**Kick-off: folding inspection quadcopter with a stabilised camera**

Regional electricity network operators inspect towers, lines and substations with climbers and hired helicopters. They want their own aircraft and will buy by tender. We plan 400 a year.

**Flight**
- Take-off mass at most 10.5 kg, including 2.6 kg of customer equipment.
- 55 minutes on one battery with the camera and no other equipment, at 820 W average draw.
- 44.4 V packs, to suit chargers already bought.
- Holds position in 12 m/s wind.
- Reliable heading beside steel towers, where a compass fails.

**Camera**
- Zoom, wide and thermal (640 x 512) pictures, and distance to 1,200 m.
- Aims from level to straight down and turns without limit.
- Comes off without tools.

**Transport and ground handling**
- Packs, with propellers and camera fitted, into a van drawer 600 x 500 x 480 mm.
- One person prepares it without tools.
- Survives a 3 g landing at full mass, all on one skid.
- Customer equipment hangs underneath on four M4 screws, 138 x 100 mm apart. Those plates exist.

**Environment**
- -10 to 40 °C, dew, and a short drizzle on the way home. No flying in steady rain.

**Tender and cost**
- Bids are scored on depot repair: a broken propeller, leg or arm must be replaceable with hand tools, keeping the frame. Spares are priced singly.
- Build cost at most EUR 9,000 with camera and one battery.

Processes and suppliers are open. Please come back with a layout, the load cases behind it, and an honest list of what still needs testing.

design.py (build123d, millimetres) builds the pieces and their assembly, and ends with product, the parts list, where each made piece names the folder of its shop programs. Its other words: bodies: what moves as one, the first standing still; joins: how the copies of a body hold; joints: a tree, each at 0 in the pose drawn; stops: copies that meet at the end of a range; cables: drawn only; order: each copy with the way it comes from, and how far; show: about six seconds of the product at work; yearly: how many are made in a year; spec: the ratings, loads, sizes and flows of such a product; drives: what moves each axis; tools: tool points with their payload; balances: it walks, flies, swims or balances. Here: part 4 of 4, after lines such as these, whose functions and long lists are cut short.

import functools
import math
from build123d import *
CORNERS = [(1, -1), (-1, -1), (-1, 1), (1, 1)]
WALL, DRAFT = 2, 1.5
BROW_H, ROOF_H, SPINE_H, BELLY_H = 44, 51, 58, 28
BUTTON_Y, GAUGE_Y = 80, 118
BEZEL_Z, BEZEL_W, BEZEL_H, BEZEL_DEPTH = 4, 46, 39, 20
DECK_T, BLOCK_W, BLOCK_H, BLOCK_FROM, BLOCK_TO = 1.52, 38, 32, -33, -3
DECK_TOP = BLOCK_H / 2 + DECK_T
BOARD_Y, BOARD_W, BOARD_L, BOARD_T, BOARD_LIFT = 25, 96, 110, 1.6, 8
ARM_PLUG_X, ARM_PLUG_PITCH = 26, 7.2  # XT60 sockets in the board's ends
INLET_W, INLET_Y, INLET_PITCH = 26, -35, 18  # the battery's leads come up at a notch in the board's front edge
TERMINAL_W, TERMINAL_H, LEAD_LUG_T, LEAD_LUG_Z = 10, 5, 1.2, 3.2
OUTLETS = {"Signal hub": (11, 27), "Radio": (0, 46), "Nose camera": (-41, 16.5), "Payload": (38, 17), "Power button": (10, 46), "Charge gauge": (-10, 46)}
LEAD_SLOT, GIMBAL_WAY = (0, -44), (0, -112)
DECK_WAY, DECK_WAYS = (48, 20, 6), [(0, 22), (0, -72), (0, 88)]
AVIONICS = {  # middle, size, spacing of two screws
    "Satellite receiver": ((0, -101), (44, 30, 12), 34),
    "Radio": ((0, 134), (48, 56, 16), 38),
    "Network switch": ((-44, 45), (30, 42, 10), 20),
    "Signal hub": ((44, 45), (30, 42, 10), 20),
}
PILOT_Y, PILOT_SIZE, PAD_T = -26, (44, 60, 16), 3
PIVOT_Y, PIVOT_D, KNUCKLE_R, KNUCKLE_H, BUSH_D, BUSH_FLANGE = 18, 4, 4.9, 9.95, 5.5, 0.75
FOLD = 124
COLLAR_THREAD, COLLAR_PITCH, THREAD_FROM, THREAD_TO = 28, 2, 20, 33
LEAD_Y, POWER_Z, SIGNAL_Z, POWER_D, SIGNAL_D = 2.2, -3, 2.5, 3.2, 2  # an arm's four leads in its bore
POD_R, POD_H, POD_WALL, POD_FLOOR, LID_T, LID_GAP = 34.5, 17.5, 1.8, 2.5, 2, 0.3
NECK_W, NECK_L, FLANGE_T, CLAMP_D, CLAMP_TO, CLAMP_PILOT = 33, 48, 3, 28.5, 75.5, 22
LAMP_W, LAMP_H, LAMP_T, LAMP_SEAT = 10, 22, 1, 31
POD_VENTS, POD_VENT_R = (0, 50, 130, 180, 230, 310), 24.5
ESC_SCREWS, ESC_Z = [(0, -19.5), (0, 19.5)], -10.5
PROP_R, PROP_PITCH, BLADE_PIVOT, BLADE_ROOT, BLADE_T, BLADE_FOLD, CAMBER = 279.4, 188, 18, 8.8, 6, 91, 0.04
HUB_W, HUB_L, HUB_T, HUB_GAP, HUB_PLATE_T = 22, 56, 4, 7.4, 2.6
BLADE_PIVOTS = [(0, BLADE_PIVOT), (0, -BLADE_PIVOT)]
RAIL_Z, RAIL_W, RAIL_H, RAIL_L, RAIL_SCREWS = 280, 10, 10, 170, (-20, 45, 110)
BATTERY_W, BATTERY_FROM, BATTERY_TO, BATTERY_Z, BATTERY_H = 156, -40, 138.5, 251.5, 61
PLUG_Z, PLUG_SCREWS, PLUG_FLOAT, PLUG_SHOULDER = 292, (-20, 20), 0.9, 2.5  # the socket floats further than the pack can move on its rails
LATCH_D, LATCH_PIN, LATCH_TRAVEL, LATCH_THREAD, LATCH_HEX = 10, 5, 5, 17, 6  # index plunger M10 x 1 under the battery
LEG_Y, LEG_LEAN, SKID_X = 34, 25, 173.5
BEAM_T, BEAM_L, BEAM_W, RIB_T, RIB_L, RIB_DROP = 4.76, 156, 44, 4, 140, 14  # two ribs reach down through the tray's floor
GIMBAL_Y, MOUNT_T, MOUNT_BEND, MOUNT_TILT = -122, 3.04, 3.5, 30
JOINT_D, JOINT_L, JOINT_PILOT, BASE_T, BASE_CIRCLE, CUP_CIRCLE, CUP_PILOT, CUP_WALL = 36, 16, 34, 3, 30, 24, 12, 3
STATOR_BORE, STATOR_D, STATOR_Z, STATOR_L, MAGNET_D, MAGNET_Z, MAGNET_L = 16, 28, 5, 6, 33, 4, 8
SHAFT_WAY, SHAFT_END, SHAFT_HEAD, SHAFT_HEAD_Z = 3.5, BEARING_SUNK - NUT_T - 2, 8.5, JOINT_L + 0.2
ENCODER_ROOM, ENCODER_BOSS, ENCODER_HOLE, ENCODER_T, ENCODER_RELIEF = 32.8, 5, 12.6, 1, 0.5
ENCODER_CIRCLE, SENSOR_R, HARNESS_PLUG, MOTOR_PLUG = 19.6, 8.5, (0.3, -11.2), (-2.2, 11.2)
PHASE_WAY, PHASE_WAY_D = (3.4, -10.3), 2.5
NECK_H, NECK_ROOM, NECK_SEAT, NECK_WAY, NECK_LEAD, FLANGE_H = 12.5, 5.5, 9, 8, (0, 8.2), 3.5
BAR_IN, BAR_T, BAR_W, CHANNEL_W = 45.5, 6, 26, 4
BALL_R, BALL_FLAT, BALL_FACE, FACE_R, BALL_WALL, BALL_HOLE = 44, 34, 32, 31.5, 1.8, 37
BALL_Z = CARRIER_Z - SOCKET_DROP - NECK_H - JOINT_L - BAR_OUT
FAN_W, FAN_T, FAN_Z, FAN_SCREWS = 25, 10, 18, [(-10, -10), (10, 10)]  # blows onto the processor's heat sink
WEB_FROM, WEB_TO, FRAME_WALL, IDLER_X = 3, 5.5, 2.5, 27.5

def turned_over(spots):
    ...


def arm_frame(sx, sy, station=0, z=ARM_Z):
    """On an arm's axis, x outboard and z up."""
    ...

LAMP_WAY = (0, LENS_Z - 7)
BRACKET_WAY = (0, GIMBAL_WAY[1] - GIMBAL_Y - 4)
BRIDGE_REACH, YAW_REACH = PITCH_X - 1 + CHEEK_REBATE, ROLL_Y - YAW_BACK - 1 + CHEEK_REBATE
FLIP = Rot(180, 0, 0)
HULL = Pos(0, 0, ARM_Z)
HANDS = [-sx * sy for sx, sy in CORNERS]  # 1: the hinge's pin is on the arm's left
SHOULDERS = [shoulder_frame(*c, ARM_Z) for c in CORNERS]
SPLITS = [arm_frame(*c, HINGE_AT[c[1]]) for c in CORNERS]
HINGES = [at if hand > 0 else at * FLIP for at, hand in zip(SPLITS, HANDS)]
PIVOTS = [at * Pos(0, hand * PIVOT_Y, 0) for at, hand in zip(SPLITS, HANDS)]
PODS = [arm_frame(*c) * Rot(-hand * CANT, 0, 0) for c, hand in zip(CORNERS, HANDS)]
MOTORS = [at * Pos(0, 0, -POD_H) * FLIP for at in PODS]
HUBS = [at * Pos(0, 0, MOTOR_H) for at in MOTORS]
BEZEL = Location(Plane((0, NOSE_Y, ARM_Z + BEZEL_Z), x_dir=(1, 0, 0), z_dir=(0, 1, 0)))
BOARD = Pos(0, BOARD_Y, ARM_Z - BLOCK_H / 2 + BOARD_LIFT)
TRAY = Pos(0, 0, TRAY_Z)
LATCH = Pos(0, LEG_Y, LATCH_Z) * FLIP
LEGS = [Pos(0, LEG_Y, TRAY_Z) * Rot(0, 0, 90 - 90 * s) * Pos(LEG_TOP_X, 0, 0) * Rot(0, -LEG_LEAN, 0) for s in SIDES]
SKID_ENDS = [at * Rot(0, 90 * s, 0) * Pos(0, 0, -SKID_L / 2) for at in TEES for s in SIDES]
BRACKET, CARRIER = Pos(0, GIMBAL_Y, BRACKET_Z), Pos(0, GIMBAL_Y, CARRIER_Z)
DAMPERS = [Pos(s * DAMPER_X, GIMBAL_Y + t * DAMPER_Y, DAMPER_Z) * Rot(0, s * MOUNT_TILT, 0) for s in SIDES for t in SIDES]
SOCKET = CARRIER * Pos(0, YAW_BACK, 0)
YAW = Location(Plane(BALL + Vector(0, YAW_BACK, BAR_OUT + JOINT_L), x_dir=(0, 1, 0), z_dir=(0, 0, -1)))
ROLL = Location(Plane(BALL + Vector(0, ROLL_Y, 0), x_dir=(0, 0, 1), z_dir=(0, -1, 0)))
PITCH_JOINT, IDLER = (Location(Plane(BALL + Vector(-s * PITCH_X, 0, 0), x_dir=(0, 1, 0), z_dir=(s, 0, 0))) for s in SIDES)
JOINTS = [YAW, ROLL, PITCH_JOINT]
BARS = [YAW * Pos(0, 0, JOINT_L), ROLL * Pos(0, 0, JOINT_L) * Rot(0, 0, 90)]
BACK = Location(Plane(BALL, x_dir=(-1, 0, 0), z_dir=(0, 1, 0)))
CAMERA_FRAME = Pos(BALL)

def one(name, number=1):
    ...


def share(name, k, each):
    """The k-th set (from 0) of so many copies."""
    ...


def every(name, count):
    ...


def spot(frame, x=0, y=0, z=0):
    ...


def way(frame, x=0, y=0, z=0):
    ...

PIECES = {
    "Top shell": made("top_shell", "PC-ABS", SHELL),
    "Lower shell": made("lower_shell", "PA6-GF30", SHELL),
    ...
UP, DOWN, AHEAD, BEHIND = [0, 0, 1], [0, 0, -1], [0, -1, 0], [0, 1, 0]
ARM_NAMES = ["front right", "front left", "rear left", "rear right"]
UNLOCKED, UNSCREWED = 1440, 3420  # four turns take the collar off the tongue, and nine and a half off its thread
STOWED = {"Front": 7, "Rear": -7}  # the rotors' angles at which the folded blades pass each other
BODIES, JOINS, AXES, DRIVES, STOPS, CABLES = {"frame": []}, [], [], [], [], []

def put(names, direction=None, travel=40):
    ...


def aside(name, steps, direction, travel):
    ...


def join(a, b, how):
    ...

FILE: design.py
def hinge(name, on, moves, frame, **more):
    AXES.append({"name": name, "type": "hinge", "on": on, "moves": moves, "at": spot(frame), "axis": way(frame, z=1), **more})


def cable(d, colour, *stations):
    """Each station: body, frame, place in it, heading in it."""
    CABLES.append({"d": d, "finish": colour + " rubber", "through": [[body, spot(frame, *at), way(frame, *heading)] for body, frame, at, heading in stations]})


shoulder_steps, arm_steps, propeller_steps = [], [], []
for k, (label, hand) in enumerate(zip(ARM_NAMES, HANDS)):
    n, end, kind = k + 1, "Front" if k < 2 else "Rear", "CW" if hand > 0 else "CCW"
    arm, collar, rotor = (f"{label} {part}" for part in ("arm", "collar", "rotor"))
    stub_copy, tube_copy, lens_copy = (one(f"{end} {part}", k % 2 + 1) for part in ("stub", "arm tube", "lens"))
    aerial = one("Satellite antenna" if k < 2 else "Radio antenna", k % 2 + 1)
    pair = share(f"{kind} blade", k // 2, 2)
    motor = one("Motor base", n) + one("Motor stator", n) + share("Motor bearing", k, 2)
    out, rise, fall = way(SPLITS[k], x=1), way(PODS[k], z=1), way(PODS[k], z=-1)
    BODIES[arm] = (tube_copy + lens_copy + aerial + motor + share("Flange screw", k, 4) + share("Clamp screw", k, 2) + share("Lid screw", k, 4) + share("Motor screw", k, 4) + share("Controller screw", k, 2)
                   + share("Index screw", k, 2) + [f"{name}-{n}" for name in ("Hinge sleeve", "Hinge pin", "Pin clip", "Tube clamp", "Pod", "Pod lid", "Lamp board", "Speed controller", "Antenna jack", "Jack nut")])
    BODIES[collar] = one("Lock collar", n) + one("Collar brake", n)
    BODIES[rotor] = [f"{name}-{n}" for name in ("Motor bell", "Propeller hub", "Hub plate")] + [c for name in ("Hub screw", "Blade screw", "Nylon washer", "Wave washer") for c in share(name, k, 2)]
    join(stub_copy, one("Shoulder block", n), "glue")
    join(stub_copy, one("Hinge root", n), "glue")
    join(tube_copy, one("Hinge sleeve", n), "glue")
    join(tube_copy, one("Tube clamp", n), "clamp")
    join(lens_copy, one("Pod", n), "glue")
    join(one("Lamp board", n), one("Pod", n), "glue")
    join(one("Pin clip", n), one("Hinge pin", n), "snap")
    for bush in share("Hinge bush", k, 2):
        join([bush], one("Hinge root", n), "press")
    for held in share("Block dowel", k, 4) + one("Lead grommet", n):
        join([held], one("Shoulder block", n), "press")
    blade_joints = [f"{label} blade {b + 1} fold" for b in range(2)]
    hinge(f"{label} fold", "frame", arm, HINGES[k] * Pos(0, PIVOT_Y, 0), range=[0, FOLD], holds_by=[f"Lock collar-{n}", f"Hinge root-{n}"],
          after={f"{label} lock": UNLOCKED, f"{label} spin": STOWED[end], blade_joints[0]: 90, blade_joints[1]: -90})
    STOPS += [{"joint": f"{label} fold", "at": at, "between": [f"Hinge sleeve-{n}", f"Hinge root-{n}"]} for at in (0, FOLD)]
    # Off its thread, the collar stays captive on the arm's tube
    AXES.append({"name": f"{label} lock", "type": "screw", "on": arm, "moves": collar, "at": spot(SPLITS[k]), "axis": out, "pitch": COLLAR_PITCH, "range": [0, UNSCREWED], "comes_out": True,
                 "holds_by": one("Collar brake", n) + tube_copy})
    hinge(f"{label} spin", arm, rotor, MOTORS[k] if hand > 0 else MOTORS[k] * FLIP)
    DRIVES.append({"joint": f"{label} spin", "by": [f"Motor stator-{n}", f"Motor bell-{n}"], "rated": 0.9, "peak": 1.4, "speed": 32400, "brake": False})
    for b, name in enumerate(blade_joints):
        BODIES[f"{label} blade {b + 1}"] = [pair[b]]
        hinge(name, rotor, f"{label} blade {b + 1}", HUBS[k] * Pos(*BLADE_PIVOTS[b], HUB_T + HUB_GAP / 2), range=[-BLADE_FOLD, BLADE_FOLD], holds_by=[f"Wave washer-{2 * k + b + 1}", pair[b]])
    hinge_screws, bushes, dowels, index = share("Hinge screw", k, 4), share("Hinge bush", k, 2), share("Block dowel", k, 4), share("Index screw", k, 2)
    shoulder_steps += aside(f"{label} shoulder", [
        put(one("Shoulder block", n)), put(stub_copy, out), put(one("Stub screw", n), UP, 15), put(one("Hinge root", n), out, 45),
        put(hinge_screws[:2] + bushes[:1] + dowels[:2], UP, 20), put(hinge_screws[2:] + bushes[1:] + dowels[2:], DOWN, 20)], UP, 40)
    lid = aside(f"{label} lid", [put(one("Pod lid", n)), put(one("Antenna jack", n), fall, 20), put(one("Jack nut", n), rise, 15), put(aerial, rise, 20)], rise, 20)
    pod = aside(f"{label} pod", [
        put(one("Pod", n)), put(motor + one("Motor bell", n), fall, 20), put(share("Motor screw", k, 4), rise), put(one("Speed controller", n), rise),
        put(share("Controller screw", k, 2), rise), put(one("Lamp board", n), out, 15), put(lens_copy, out, 15), put(one("Tube clamp", n), way(SPLITS[k], x=-1), 15),
        put(share("Flange screw", k, 4), way(SPLITS[k], x=-1)), *lid, put(share("Lid screw", k, 4), rise, 75)], out, 40)
    lock = aside(collar, [put(one("Lock collar", n)), put(one("Collar brake", n), out, 10)], out, 65)
    arm_steps += aside(arm, [put(one("Hinge sleeve", n)), *lock, put(tube_copy, out), put(index[:1], fall, 10), *pod, put(index[1:], rise, 10), put(share("Clamp screw", k, 2), way(PODS[k], y=1), 45)], out, 40)
    arm_steps += [put(one("Hinge pin", n), UP, 90), put(one("Pin clip", n), way(PIVOTS[k], x=-1), 8), put(one("Lead grommet", n), way(SPLITS[k], x=-1), 10)]
    propeller_steps += aside(f"{label} propeller", [
        put(one("Propeller hub", n)), put(share("Nylon washer", k, 2), fall, 20), put(pair, fall, 25), put(share("Wave washer", k, 2), fall, 20),
        put(one("Hub plate", n), fall, 20), put(share("Blade screw", k, 2), fall, 25)], fall, 30)
    propeller_steps.append(put(share("Hub screw", k, 2), fall, 30))

leg_steps = []
for k, side in enumerate(("right", "left")):
    n, outward, inward = k + 1, way(LEGS[k], x=1), way(LEGS[k], x=-1)
    halves, caps = share("Tee half", k, 2), share("Skid cap", k, 2)
    for cap in caps:
        join([cap], one("Skid tube", n), "press")
    leg_steps += aside(f"{side} leg", [
        put(halves[1:]), put(one("Skid tube", n) + one("Leg tube", n), outward, 30), put(halves[:1], outward, 30), put(share("Tee bolt", k, 2) + share("Tee screw", k, 2), outward, 45), put(share("Tee nut", k, 4), inward, 20),
        *[put([cap], way(SKID_ENDS[2 * k + c], z=-1)) for c, cap in enumerate(caps)]], way(LEGS[k], z=-1), 35)
    leg_steps.append(put(one("Wing screw", n), outward, 45))


def joint_fixed(j):
    return [f"{name}-{j + 1}" for name in ("Joint base", "Joint stator", "Encoder board", "Phase sleeve")] + share("Bearing outer ring", j, 2) + share("Encoder screw", j, 2)


def joint_turning(j):
    return [f"{name}-{j + 1}" for name in ("Joint cup", "Joint shaft", "Joint rotor", "Bearing spacer", "Bearing shim", "Shaft nut", "Encoder magnet")] + share("Bearing inner ring", j, 2)


def joint_steps(j):
    n, front, back = j + 1, way(JOINTS[j], z=1), way(JOINTS[j], z=-1)
    inner, outer = ([f"Bearing outer ring-{b}", f"Bearing inner ring-{b}"] for b in (2 * j + 1, 2 * j + 2))
    for rings in (inner, outer):
        join(rings[:1], one("Joint base", n), "press")
        join(rings[1:], one("Joint shaft", n), "press")  # a push fit, held between spacer and nut
    join(one("Joint stator", n), one("Joint base", n), "glue")
    join(one("Joint rotor", n), one("Joint cup", n), "glue")
    join(one("Joint shaft", n), one("Joint cup", n), "press")
    join(one("Encoder magnet", n), one("Joint shaft", n), "glue")  # also locks the nut
    join(one("Phase sleeve", n), one("Joint base", n), "glue")
    cup = aside(f"cup {n}", [put(one("Joint cup", n)), put(one("Joint shaft", n), front, 25), put(one("Joint rotor", n) + one("Bearing spacer", n), back, 25)], front, 25)
    # The shaft is pressed into the front bearing while the rear seat is empty, so that a tube anvil backs that inner ring; the shaft then centres the shim.
    # The rear bearing is pressed by a sleeve on both its rings, with the base screwed to its nest and the shaft's head on the anvil: no force crosses the balls.
    return [put(one("Joint base", n)), put(one("Phase sleeve", n), back, 20), put(outer, front, 20), put(one("Joint stator", n), front, 20), *cup, put(one("Bearing shim", n), back, 20), put(inner, back, 20),
            put(one("Shaft nut", n), back, 10), put(one("Encoder magnet", n), back, 10), put(one("Encoder board", n), back, 10), put(share("Encoder screw", j, 2), back, 15)]


WINDOW_COPIES = [f"{name} window-1" for name in ("Zoom", "Thermal", "Wide", "Rangefinder", "Laser")]
SENSORS = ["Zoom camera-1", "Thermal camera-1", "Rangefinder-1"]
BODIES["yaw"] = joint_turning(0) + joint_fixed(1) + ["Slip ring rotor-1", "Yaw arm-1", "Roll cheek-1", "Roll stop-1"] + share("Cup screw", 0, 4) + share("Cheek screw", 0, 4) + share("Bar screw", 0, 2) + share("Cheek dowel", 0, 2)
BODIES["roll"] = (joint_turning(1) + joint_fixed(2) + ["Roll bridge-1", "Roll liner-1", "Cheek-1", "Cheek-2", "Idler hub-1", "Stop pin-1", "Bearing inner ring-7"] + share("Cup screw", 1, 4)
                  + every("Cheek screw", 12)[4:] + every("Bar screw", 6)[2:] + every("Cheek dowel", 6)[2:])
BODIES["ball"] = (joint_turning(2) + ["Camera frame-1", "Pitch liner-1", "Web sleeve-1", "Ball front-1", "Ball back-1", "Wide camera-1", "Processor-1", "Ball fan-1", "Bearing outer ring-7"] + SENSORS + WINDOW_COPIES
                  + every("Frame screw", 4) + every("Sensor screw", 6) + every("Processor screw", 2) + every("Fan screw", 2) + every("Shell screw", 2))
BODIES["battery"], BODIES["latch"] = ["Battery-1"], ["Latch plunger-1"]
hinge("gimbal yaw", "frame", "yaw", YAW)
hinge("gimbal roll", "yaw", "roll", ROLL, range=[-45, 45])  # without power, its stop pin meets the end of its slot just beyond
hinge("gimbal pitch", "roll", "ball", PITCH_JOINT, range=[-90, 90])
DRIVES += [{"joint": f"gimbal {name}", "by": [f"Joint stator-{j + 1}", f"Joint rotor-{j + 1}"], "rated": 0.05, "peak": 0.12, "speed": speed, "brake": False}
           for j, (name, speed) in enumerate((("yaw", 120), ("roll", 100), ("pitch", 120)))]
# The battery's ramp presses the pin down, and the plunger's own spring, which isn't drawn, snaps it in; it can't be parked
AXES.append({"name": "battery latch", "type": "slide", "on": "frame", "moves": "latch", "at": spot(LATCH), "axis": DOWN, "range": [0, LATCH_TRAVEL], "holds_by": ["Latch body-1", "Latch plunger-1"]})
AXES.append({"name": "battery slide", "type": "slide", "on": "frame", "moves": "battery", "at": [0, BATTERY_FROM, RAIL_Z], "axis": BEHIND, "range": [0, 190], "comes_out": True,
             "after": {"battery latch": LATCH_TRAVEL}, "holds_by": ["Latch plunger-1", "Battery-1"]})
JOINS += [[a, b, "glue"] for a, b in [("Foam pad-1", "Upper plate-1"), ("Flight controller-1", "Foam pad-1"), ("Charge gauge-1", "Top shell-1"), ("Hatch gasket-1", "Top shell-1"),
                                      ("Slip ring rotor-1", "Joint shaft-1"), *((c, "Ball front-1") for c in WINDOW_COPIES + ["Wide camera-1"])]]
JOINS += [[c, "Battery tray-1", "press"] for c in every("Clinch nut", 8) + every("Payload nut", 4)]  # the sheet flows into their grooves
JOINS += [[a, b, "press"] for a, b in [("Bearing outer ring-7", "Camera frame-1"), ("Stop pin-1", "Idler hub-1"), ("Roll stop-1", "Roll cheek-1"), ("Gimbal key-1", "Gimbal socket-1")]]
JOINS += [[c, "Yaw arm-1" if k < 2 else "Roll bridge-1", "press"] for k, c in enumerate(every("Cheek dowel", 6))]
JOINS += [[a, b, "glue"] for a, b in [("Roll liner-1", "Joint shaft-2"), ("Pitch liner-1", "Joint shaft-3"), ("Web sleeve-1", "Camera frame-1")]]
JOINS += [[c, "Upper plate-1", "snap"] for c in every("Edge trim", 3)]
JOINS += [[c, "Power board-1", "glue"] for c in every("Power terminal", 2)]  # soldered
JOINS += [[c, plate, "snap"] for c in every("Damper", 4) for plate in ("Damper bracket-1", "Gimbal plate-1")]

RIGHT, LEFT = [1, 0, 0], [-1, 0, 0]
bay_steps = [
    put(["Battery tray-1"]), {"put": [f"Clinch nut-{n}" for n in (1, 2, 3, 5, 6, 7)], "path": [[0, 0, -8], [0, 180, 0]]}, put(["Clinch nut-4", "Clinch nut-8"], DOWN, 100),
    put(every("Payload nut", 4), UP, 10), {"put": ["Leg beam-1"], "path": [[0, 0, RIB_DROP + 4], [0, 130, 0]]}, put(every("Leg socket", 2), DOWN, 20), put(every("Leg screw", 8), UP, 30), put(every("Payload spacer", 4), DOWN, 15),
    *aside("latch", [put(["Latch body-1", "Latch plunger-1"]), put(["Latch nut-1"], UP, 20)], DOWN, 20),
    put(every("Battery rail", 2), BEHIND, 190), put(share("Rail screw", 0, 3), RIGHT, 15), put(share("Rail screw", 1, 3), LEFT, 15), put(["Battery socket-1"], UP),
    put(every("Socket washer", 2), AHEAD, 30), put(every("Socket screw", 2), AHEAD, 30)]
deck_steps = [
    put(["Upper plate-1"]), put(every("Shell post", 4) + every("Edge trim", 3), UP), put(share("Post screw", 0, 4), DOWN, 15), put(["Satellite receiver-1", "Network switch-1", "Signal hub-1", "Foam pad-1"], UP),
    put(["Radio-1", "Radio fan-1"], UP), put(every("Avionics screw", 8), DOWN, 15), put(["Flight controller-1"], UP)]
cover_steps = [put(["Top shell-1"]), put(["Power button-1"], UP), put(["Button nut-1", "Charge gauge-1"], DOWN, 70), put(["Hatch gasket-1"], UP, 15), put(["Hatch-1"], UP, 15), put(every("Hatch screw", 3), UP, 15)]
ball_steps = [
    put(["Camera frame-1"]), put(["Web sleeve-1"], BEHIND, 10), *aside("pitch joint", joint_steps(2), LEFT, 20), put(["Pitch liner-1"], LEFT, 25), put(every("Frame screw", 4), RIGHT, 12), put(["Bearing outer ring-7", "Bearing inner ring-7"], RIGHT, 15),
    put(SENSORS, AHEAD), put(every("Sensor screw", 6), BEHIND, 25), put(["Processor-1"], BEHIND, 25), put(every("Processor screw", 2), BEHIND, 30),
    put(["Ball fan-1"], BEHIND, 15), put(every("Fan screw", 2), BEHIND, 20),
    *aside("face", [put(["Ball front-1"]), put(["Wide camera-1"], BEHIND), put(WINDOW_COPIES, AHEAD, 10)], AHEAD, 45), put(["Ball back-1"], BEHIND, 45), put(every("Shell screw", 2), BEHIND, 50),
    *aside("idler", [put(["Idler hub-1"]), put(["Stop pin-1"], LEFT, 10)], RIGHT, 15)]
gimbal_steps = [
    *aside("roll joint", joint_steps(1), None, 0), put(["Roll liner-1"], BEHIND, 25), put(["Roll bridge-1"], AHEAD, 15), put(share("Cup screw", 1, 4), AHEAD, 15),
    put(share("Cheek dowel", 1, 2), LEFT, 10), put(share("Cheek dowel", 2, 2), RIGHT, 10),
    put(["Cheek-1"], LEFT, 15), put(share("Bar screw", 1, 2), LEFT, 25), *aside("ball", ball_steps, RIGHT, 90), put(share("Cheek screw", 1, 4), LEFT, 20),
    put(["Cheek-2"], RIGHT, 15), put(share("Cheek screw", 2, 4) + share("Bar screw", 2, 2), RIGHT, 25),
    *aside("roll cheek", [put(["Roll cheek-1"]), put(["Roll stop-1"], AHEAD, 10)], BEHIND, 25), put(share("Cheek screw", 0, 4), BEHIND, 20),
    *aside("yaw joint", [*joint_steps(0), put(["Yaw arm-1"], DOWN, 15), put(share("Cup screw", 0, 4), DOWN, 15), put(share("Cheek dowel", 0, 2), BEHIND, 10), put(["Lock ring-1"], UP, 35), put(["Gimbal neck-1"], UP, 25),
                         put(every("Neck screw", 4), UP, 30), put(["Slip ring-1", "Slip ring rotor-1"], UP, 25), put(every("Slip ring screw", 2), UP, 25)], AHEAD, 110), put(share("Bar screw", 0, 2), BEHIND, 25)]
# The battery's leads are screwed on and the arms' XT60s plugged in before the deck goes on, and the deck's plugs before the cover.
ORDER = [
    put(["Lower plate-1"]), *shoulder_steps, put(every("Frame spacer", 4) + every("Board standoff", 4), UP), put(every("Lower plate screw", 20) + share("Board screw", 0, 4), DOWN, 15),
    put(every("Mount post", 4), DOWN, 15), put(share("Post screw", 1, 4), UP, 50), *aside("board", [put(["Power board-1"]), put(every("Power terminal", 2), UP, 10)], UP, 40), put(share("Board screw", 1, 4), UP),
    put(["Lower shell-1"], DOWN, 70), put(every("Lower shell screw", 8), DOWN, 65), *aside("bay", bay_steps, DOWN, 50), put(every("Tray screw", 8), UP, 55),
    put(every("Lead lug", 2), UP), put(every("Terminal screw", 2), UP), *arm_steps,
    *aside("deck", deck_steps, UP, 20), put(every("Upper plate screw", 20), UP), *aside("cover", cover_steps, UP, 60), put(every("Top shell screw", 8) + every("Side screw", 4), UP, 60),
    *aside("nose", [put(["Nose bezel-1"]), put(["Nose camera-1", "Nose lens-1"], AHEAD, 25), put(every("Camera screw", 2), BEHIND, 15)], AHEAD, 30), put(every("Bezel screw", 4), AHEAD, 15), *leg_steps,
    *aside("bracket", [put(["Damper bracket-1"]), put(["Obstacle radar-1", "Radar window-1"], UP, 15), put(every("Bracket screw", 6)[4:], DOWN)], DOWN, 120), put(every("Bracket screw", 4), DOWN, 120),
    *[put([f"Damper-{d + 1}"], way(at, z=-1), 35) for d, at in enumerate(DAMPERS)],
    *aside("carrier", [put(["Gimbal plate-1"]), put(["Gimbal socket-1"], UP, 20), put(every("Gimbal socket screw", 4), DOWN, 30), put(["Payload connector-1", "Gimbal key-1"], DOWN, 30),
                       put(every("Connector screw", 2), UP, 15)], DOWN, 60), {"put": every("Lanyard", 2), "in_place": "threaded"},
    *aside("gimbal", gimbal_steps, DOWN, 40), *propeller_steps, {**put(["Battery-1"], BEHIND, 240), "aside": {"Latch plunger-1": [0, 0, -LATCH_TRAVEL]}}]

# Supply rails
#   44.4 V, 19 A in hover and 100 A at most: Battery -> Battery socket -> two 8 AWG leads with M5 lugs -> Power board (surge diode, voltage divider).
#     The Battery's own switch turns it on only once the socket's short blade has made, which is where the latch drops in.
#   44.4 V, 25 A peak each: Power board's four XT60 sockets -> two 14 AWG wires an arm -> Speed controller (40 A) -> three phase leads -> Motor stator.
#     Their return runs through the board's switching transistors, whose gates have a 12 V zener supply of their own, straight from the battery.
#     The Power button precharges the Speed controllers through resistors, then turns the gates on, and enables the converters;
#     released, it shorts the gates and cuts all four drives at once.
#     The radio's motor stop acts through the Flight controller.
#   Three 5 A converters, each behind a fuse of its own, so that a fault on one rail reaches no other:
#   24 V, 0.6 A, 3.5 A with three motors at their peak: Power board -> Payload connector -> Slip ring (two ways a pole) -> the three Encoder boards, and the Processor.
#   12 V, 1.1 A: Power board -> Radio and its fan; and through a 1 A fuse and a lead of its own -> Nose camera.
#   5 V, 1.5 A: Power board -> Signal hub -> Flight controller, Satellite receiver, Network switch, Obstacle radar.
#   44.4 V, 0.02 A, fused: Power board -> Charge gauge. 5 V: each Speed controller -> its Lamp board (0.1 A); Processor -> Ball fan and four sensors (1 A).
# Signals
#   Rotors have no encoder or brake: Flight controller -> Signal hub -> one isolated CAN lead an arm -> Speed controller.
#   Battery's gauge (current, charge, cells, temperature) -> Battery socket -> CAN lead -> Flight controller.
#   Each gimbal motor (1 A peak) is driven by the Encoder board on its own base, so no phase or encoder lead crosses a joint. The harness in the hollow shafts
#     has eight wires: 24 V and return (28 AWG), and the Processor's serial bus (2) and Ethernet (4) in 36 AWG. They take 10 of the Slip ring's 12 ways.
#   The ball's four sensors -> Processor -> Slip ring -> Network switch -> Radio. Antennas: one coaxial cable an arm, to the receiver (front) or the radio (rear).
WORLD, X, Y, Z, BACK_X, BACK_Y, BACK_Z = Location(), (1, 0, 0), (0, 1, 0), (0, 0, 1), (-1, 0, 0), (0, -1, 0), (0, 0, -1)
SOCKET_Z = DECK_TOP + 5


def fixed(at, heading):
    return "frame", HULL, at, heading


def unit_socket(name, end, k=0):
    """Where a plug sits in a unit on the deck, in its front (-1) or rear (1) end."""
    (x, y), (_, length, _), _ = AVIONICS[name]
    return x + 9 * k, y + end * (length / 2 - 2.5), SOCKET_Z


def along_arm(k, y, z):
    """Through shoulder, hinge and tube to the pod's neck, at one place in the bore. Three loose turns in the tube give the 39 mm that folding draws out."""
    arm, lead, swell = f"{ARM_NAMES[k]} arm", 40, 2
    coil = [(arm, SPLITS[k] * Rot(90 * n, 0, 0), (12 + lead * n / 4, swell * y, swell * z), (lead / (2 * math.pi), -swell * z, swell * y)) for n in range(1, 12)]
    return [("frame", SHOULDERS[k], (BLOCK_FROM - 2, y, z), X), ("frame", SPLITS[k], (-6, y, z), X), (arm, SPLITS[k], (6, y, z), X), *coil,
            (arm, SPLITS[k], (18 + 3 * lead, y, z), X), (arm, arm_frame(*CORNERS[k]), (-NECK_L, y, z), X)]


def slack(side):
    """A bow above the damper bracket, so that a gimbal lead doesn't bridge the dampers."""
    return [("frame", BRACKET, (side * 12, BRACKET_WAY[1] + 4, 20), BACK_Z), ("frame", BRACKET, (side * 2.5, BRACKET_WAY[1] + 3.5, MOUNT_T), BACK_Z)]


for k, (sx, sy) in enumerate(CORNERS):
    arm, hand, pod = f"{ARM_NAMES[k]} arm", HANDS[k], PODS[k]
    cable(11, "black", ("frame", SPLITS[k], (-20, 0, -0.5), X), ("frame", SPLITS[k], (-6, 0, -0.5), X), (arm, SPLITS[k], (6, 0, -0.5), X), (arm, SPLITS[k], (12, 0, -0.5), X))  # braided sleeve over the four leads
    for colour, pole in (("red", 1), ("black", -1)):
        plug = (sx * ARM_PLUG_X - sy * pole * ARM_PLUG_PITCH / 2, sy * (BOARD_L / 2 - 12), BOARD_T + 4)
        cable(POWER_D, colour, ("frame", BOARD, plug, (0, sy, 0)), *along_arm(k, LEAD_Y * pole, POWER_Z), (arm, pod, (-13, LEAD_Y * pole, ESC_Z + 5), X))
    hub_way = DECK_WAYS[0 if sy < 0 else 2][1]
    dive = [fixed((14 + 4 * sx, hub_way, DECK_TOP - 1), BACK_Z)] if sy > 0 else [fixed((14 + 4 * sx, hub_way - 6, DECK_TOP - 1), BACK_Z), fixed((12 + 4 * sx, hub_way - 17, 9), BACK_Y)]
    cable(SIGNAL_D, "grey", fixed(unit_socket("Signal hub", sy, -1 if sx < 0 else 0), (0, sy, 0)), *dive,
          fixed((sx * 30, -70 if sy < 0 else 100, 9), (sx * 0.5, sy * 0.8, 0)), *along_arm(k, LEAD_Y * hand, SIGNAL_Z), (arm, pod, (-13, 7 * hand, ESC_Z + 6), X))
    unit, gap = ("Satellite receiver", DECK_WAYS[1]) if sy < 0 else ("Radio", DECK_WAYS[2])
    cable(1.8, "brown", fixed(unit_socket(unit, -sy, sx), (0, -sy, 0)), fixed((sx * 10, gap[1] + 3 * sy, DECK_TOP - 2), BACK_Z), fixed((sx * 20, gap[1] + 14 * sy, 4), (sx * 0.6, sy * 0.8, 0)),
          *along_arm(k, -LEAD_Y * hand, SIGNAL_Z), (arm, pod, (-5, 0, POD_H - LID_T - 5), X))
    for y in (-2.1, 0, 2.1):
        cable(1.8, "blue", (arm, pod, (13, y, ESC_Z + 4), X), (arm, pod, (POD_VENT_R, y, POD_FLOOR - POD_H), BACK_Z), (arm, MOTORS[k], (POD_VENT_R - 0.5, -y, 6), Z))
    cable(1.2, "white", (arm, pod, (13, 6, ESC_Z + 6.5), X), (arm, pod, (27, *LAMP_WAY), X), (arm, pod, (LAMP_SEAT + LAMP_T + 0.5, *LAMP_WAY), X))
for colour, x in (("red", -INLET_PITCH / 2), ("black", INLET_PITCH / 2)):
    cable(5, colour, ("frame", WORLD, (x, LEAD_SLOT[1] - 2, PLUG_Z + 8), Z), fixed((x, LEAD_SLOT[1] - 1, -DECK_TOP), Z), *[("frame", BOARD, (x, INLET_Y + y, BOARD_T + TERMINAL_H + LEAD_LUG_Z), Y) for y in (-18, -5)])
cable(1.8, "grey", ("frame", WORLD, (0, LEAD_SLOT[1] - 3, PLUG_Z + 8), Z), fixed((0, LEAD_SLOT[1] - 3, -DECK_TOP + 2), Z), fixed((-6, -68, 4), (-0.3, -0.7, 0.6)), fixed((-9, DECK_WAYS[1][1] - 1, DECK_TOP), Z),
      fixed((-9, PILOT_Y - PILOT_SIZE[1] / 2 + 2.5, SOCKET_Z + PAD_T), Y))
OUTLET_Z = BOARD_T + 6
cable(2.5, "red", ("frame", BOARD, (*OUTLETS["Signal hub"], OUTLET_Z), Z), fixed((10, 38, 10), BACK_Y), fixed((8, DECK_WAYS[0][1] + 2, DECK_TOP + 1), (0, -0.6, 1)), fixed((32, 8, SOCKET_Z + 6), X), fixed(unit_socket("Signal hub", -1, 1), Y))
cable(2.5, "red", ("frame", BOARD, (*OUTLETS["Radio"], OUTLET_Z), Z), fixed((0, DECK_WAYS[2][1] - 2, DECK_TOP - 1), (0, 0.8, 0.6)), fixed(unit_socket("Radio", -1), Y))
cable(2, "black", ("frame", BOARD, (*OUTLETS["Power button"], OUTLET_Z), Z), fixed((5, DECK_WAYS[2][1] - 6, DECK_TOP), (-0.2, 0.2, 1)), fixed((0, BUTTON_Y, SPINE_H - 19), Z))
cable(2, "red", ("frame", BOARD, (*OUTLETS["Nose camera"], OUTLET_Z), Z), fixed((-39, 26, 11), BACK_Y), fixed((-30, -50, 11), (0.2, -1, 0)), fixed((-4, -104, 1), (0.4, -0.9, 0)),
      ("frame", BEZEL, (0, 1.4, BEZEL_DEPTH + 3), BACK_Z), ("frame", BEZEL, (0, 1.4, BEZEL_DEPTH - 1.5), BACK_Z))
cable(2.5, "grey", fixed((9, PILOT_Y + PILOT_SIZE[1] / 2 - 2.5, SOCKET_Z + PAD_T), Y), fixed((24, 24, SOCKET_Z + 10), (0.5, 0.8, 0.2)), fixed((36, 45, DECK_TOP + 16), (0.6, 0.3, -0.2)), fixed((44, 52, DECK_TOP + 10), (0.5, 0.5, -0.7)))
cable(2, "grey", fixed(unit_socket("Satellite receiver", 1), Y), fixed((0, PILOT_Y - PILOT_SIZE[1] / 2 + 2.5, SOCKET_Z + PAD_T), Y))
cable(2, "grey", fixed((-9, PILOT_Y + PILOT_SIZE[1] / 2 - 2.5, SOCKET_Z + PAD_T), Y), fixed((-22, 14, SOCKET_Z + 2), BACK_X), fixed(unit_socket("Network switch", -1, 1), Y))

cable(2.5, "grey", fixed(unit_socket("Network switch", 1, 1), Y), fixed((-33, 100, SOCKET_Z), Y), fixed((-24, 114, SOCKET_Z), X))
for colour, x in (("red", -1), ("black", 1)):
    cable(1.2, colour, fixed((x - 8, GAUGE_Y - 4.5, SPINE_H - WALL - 1.5), BACK_Y), fixed((x - 14, 96, 40), (-0.1, -0.5, -0.8)), fixed((x - 15, DECK_WAYS[2][1] - 4, DECK_TOP - 1), (0, -0.5, -0.8)),
          ("frame", BOARD * Pos(OUTLETS["Charge gauge"]), (x, 0, OUTLET_Z), BACK_Z))
for k, x in ((0, -18), (-1, -21.5)):
    run = [fixed(unit_socket("Network switch", -1, k), BACK_Y), fixed((-40 + 5 * k, -50, SOCKET_Z), BACK_Y), fixed((x, DECK_WAYS[1][1], DECK_TOP - 1), (0.4, -0.4, -0.8))]
    if k:
        cable(2.5, "grey", *run, fixed((-6, -105, 6), (0.4, -0.9, 0)), ("frame", BEZEL, (0, -1.1, BEZEL_DEPTH + 3), BACK_Z), ("frame", BEZEL, (0, -1.1, BEZEL_DEPTH - 1.5), BACK_Z))
    else:
        cable(2.5, "black", *run, fixed((-2, GIMBAL_WAY[1] + 1, -DECK_TOP + 2), BACK_Z), fixed((-2, GIMBAL_WAY[1], -BELLY_H - 2), BACK_Z), *slack(-1), ("frame", SOCKET, (-2, -8.2, 3), BACK_Z))
cable(2.5, "black", ("frame", BOARD, (*OUTLETS["Payload"], OUTLET_Z), Z), fixed((36, 26, 11), BACK_Y), fixed((14, -60, 10), (-0.3, -1, 0)), fixed((2, GIMBAL_WAY[1] + 2, -DECK_TOP + 2), BACK_Z),
      fixed((2, GIMBAL_WAY[1] + 2, -BELLY_H - 2), BACK_Z), *slack(1), ("frame", SOCKET, (2, -8.2, 3), BACK_Z))
cable(1.8, "grey", fixed((9, PILOT_Y - PILOT_SIZE[1] / 2 + 2.5, SOCKET_Z + PAD_T), BACK_Y), fixed((5, DECK_WAYS[1][1] - 2, DECK_TOP - 1), (0, -0.6, -0.8)), fixed((1.5, GIMBAL_WAY[1] - 2, -DECK_TOP + 2), BACK_Z),
      fixed((1.5, GIMBAL_WAY[1] - 2, -BELLY_H - 2), BACK_Z), ("frame", BRACKET, (1.5, -9, MOUNT_T + 12), BACK_Y))


def into_joint(j, body, moving, y):
    """From a cheek's channel, round into the joint's shaft, and out at the cup's face."""
    frame = JOINTS[j]
    return [(body, frame, (BAR_IN - 2, y, -1.5), BACK_X), (body, frame, (16, y, -2.5), (-1, 0, -0.1)), (body, frame, (4.5, y, -6.6), BACK_X), (body, frame, (0, y, SHAFT_END - 0.2), Z), (moving, frame, (0, y, JOINT_L), Z)]


def along_bar(j, body, reach, y):
    return [(body, BARS[j], (5, y, 4.2), X), (body, BARS[j], (reach - 3, y, 3), X)]


for d, y, colour in ((1.4, -0.7, "black"), (1.2, 0.75, "grey")):  # supply and bus; Ethernet
    cable(d, colour, ("yaw", YAW, (0, y, SHAFT_END + 2), Z), ("yaw", YAW, (0, y, JOINT_L), Z), *along_bar(0, "yaw", YAW_REACH, y), *into_joint(1, "yaw", "roll", -y)[:-1], ("roll", ROLL, (y, 0, JOINT_L), Z),
          *along_bar(1, "roll", BRIDGE_REACH, -y), *into_joint(2, "roll", "ball", y), ("ball", PITCH_JOINT, (0, y, JOINT_L + FRAME_WALL), Z), ("ball", CAMERA_FRAME, (-8 + y, WEB_FROM + 1, 2), Y), ("ball", CAMERA_FRAME, (-8 + y, WEB_TO + 5, 2), Y))
harness_plug, motor_plug = turned_over([HARNESS_PLUG, MOTOR_PLUG])
PLUGGED = -ENCODER_T - 1
cable(1.4, "black", ("frame", YAW, (NECK_LEAD[0], NECK_LEAD[1] + 2, FLANGE_H - NECK_H), Z), ("frame", YAW, (*harness_plug, PLUGGED), Z))
for j, body in enumerate(("frame", "yaw", "roll")):
    cable(1, "blue", (body, JOINTS[j], (*motor_plug, PLUGGED - 0.6), X), (body, JOINTS[j], (*PHASE_WAY, 0), Z), (body, JOINTS[j], (*PHASE_WAY, STATOR_Z - 1.2), Z))
    if j:
        cable(1.4, "black", (body, JOINTS[j], (22, 0, -0.6), BACK_X), (body, JOINTS[j], (12, 2.5, -3.6), (-0.7, 0.7, 0)), (body, JOINTS[j], (6.5, 9, -3.6), (-0.7, 0.7, 0)), (body, JOINTS[j], (*harness_plug, PLUGGED), BACK_X))
cable(1, "red", ("ball", BACK, (FAN_W / 2 + 0.5, 0, WEB_TO + FAN_Z + 3), BACK_Z), ("ball", BACK, (14, 0, WEB_TO + 9), BACK_Z))
for start, heading, bend, end in (((6, -4, -2), BACK_X, (-3, -3.5, 0), (-5, 1)), ((-1.5, -6, 5), BACK_X, (-4.5, -3, 3.5), (-5.3, 3.5)), ((-8, -8, -3.5), Z, (-7, -4, -0.2), (-7, -0.5)), ((-17, -21, 13), Y, (-10, -8, 7), (-8, 4.8))):
    cable(0.8, "orange", ("ball", CAMERA_FRAME, start, heading), ("ball", CAMERA_FRAME, (end[0], WEB_FROM - 1, end[1]), Y), ("ball", CAMERA_FRAME, (end[0], WEB_TO + 5, end[1]), Y))

product = {
    "name": "Folding inspection quadcopter with ball gimbal",
    "yearly": 400,
    "pieces": PIECES,
    "bodies": BODIES,
    "joins": JOINS,
    "joints": AXES,
    "stops": STOPS,
    "drives": DRIVES,
    "tools": [{"on": "Battery tray-1", "at": spot(TRAY, y=LEG_Y), "payload_kg": 2.6}, {"on": "Ball front-1", "at": [0, GIMBAL_Y - BALL_FACE, BALL_Z], "payload_kg": 0}],
    "balances": True,
    "cables": CABLES,
    "order": ORDER,
    "show": [{"move": {**{f"{label} spin": 720 * (step + 1) for label in ARM_NAMES}, **gimbal}, "seconds": 1.5, "steady": True, "light": True} for step, gimbal in enumerate((
        {"gimbal pitch": 60}, {"gimbal yaw": 120, "gimbal roll": 30}, {"gimbal yaw": -90, "gimbal roll": -30, "gimbal pitch": -30}, {"gimbal yaw": 0, "gimbal roll": 0, "gimbal pitch": 0}))],
    "spec": {"grams": 7900, "size": [None, None, 425], "volts": 44.4, "watts": 820, "run_hours": 0.92},
}
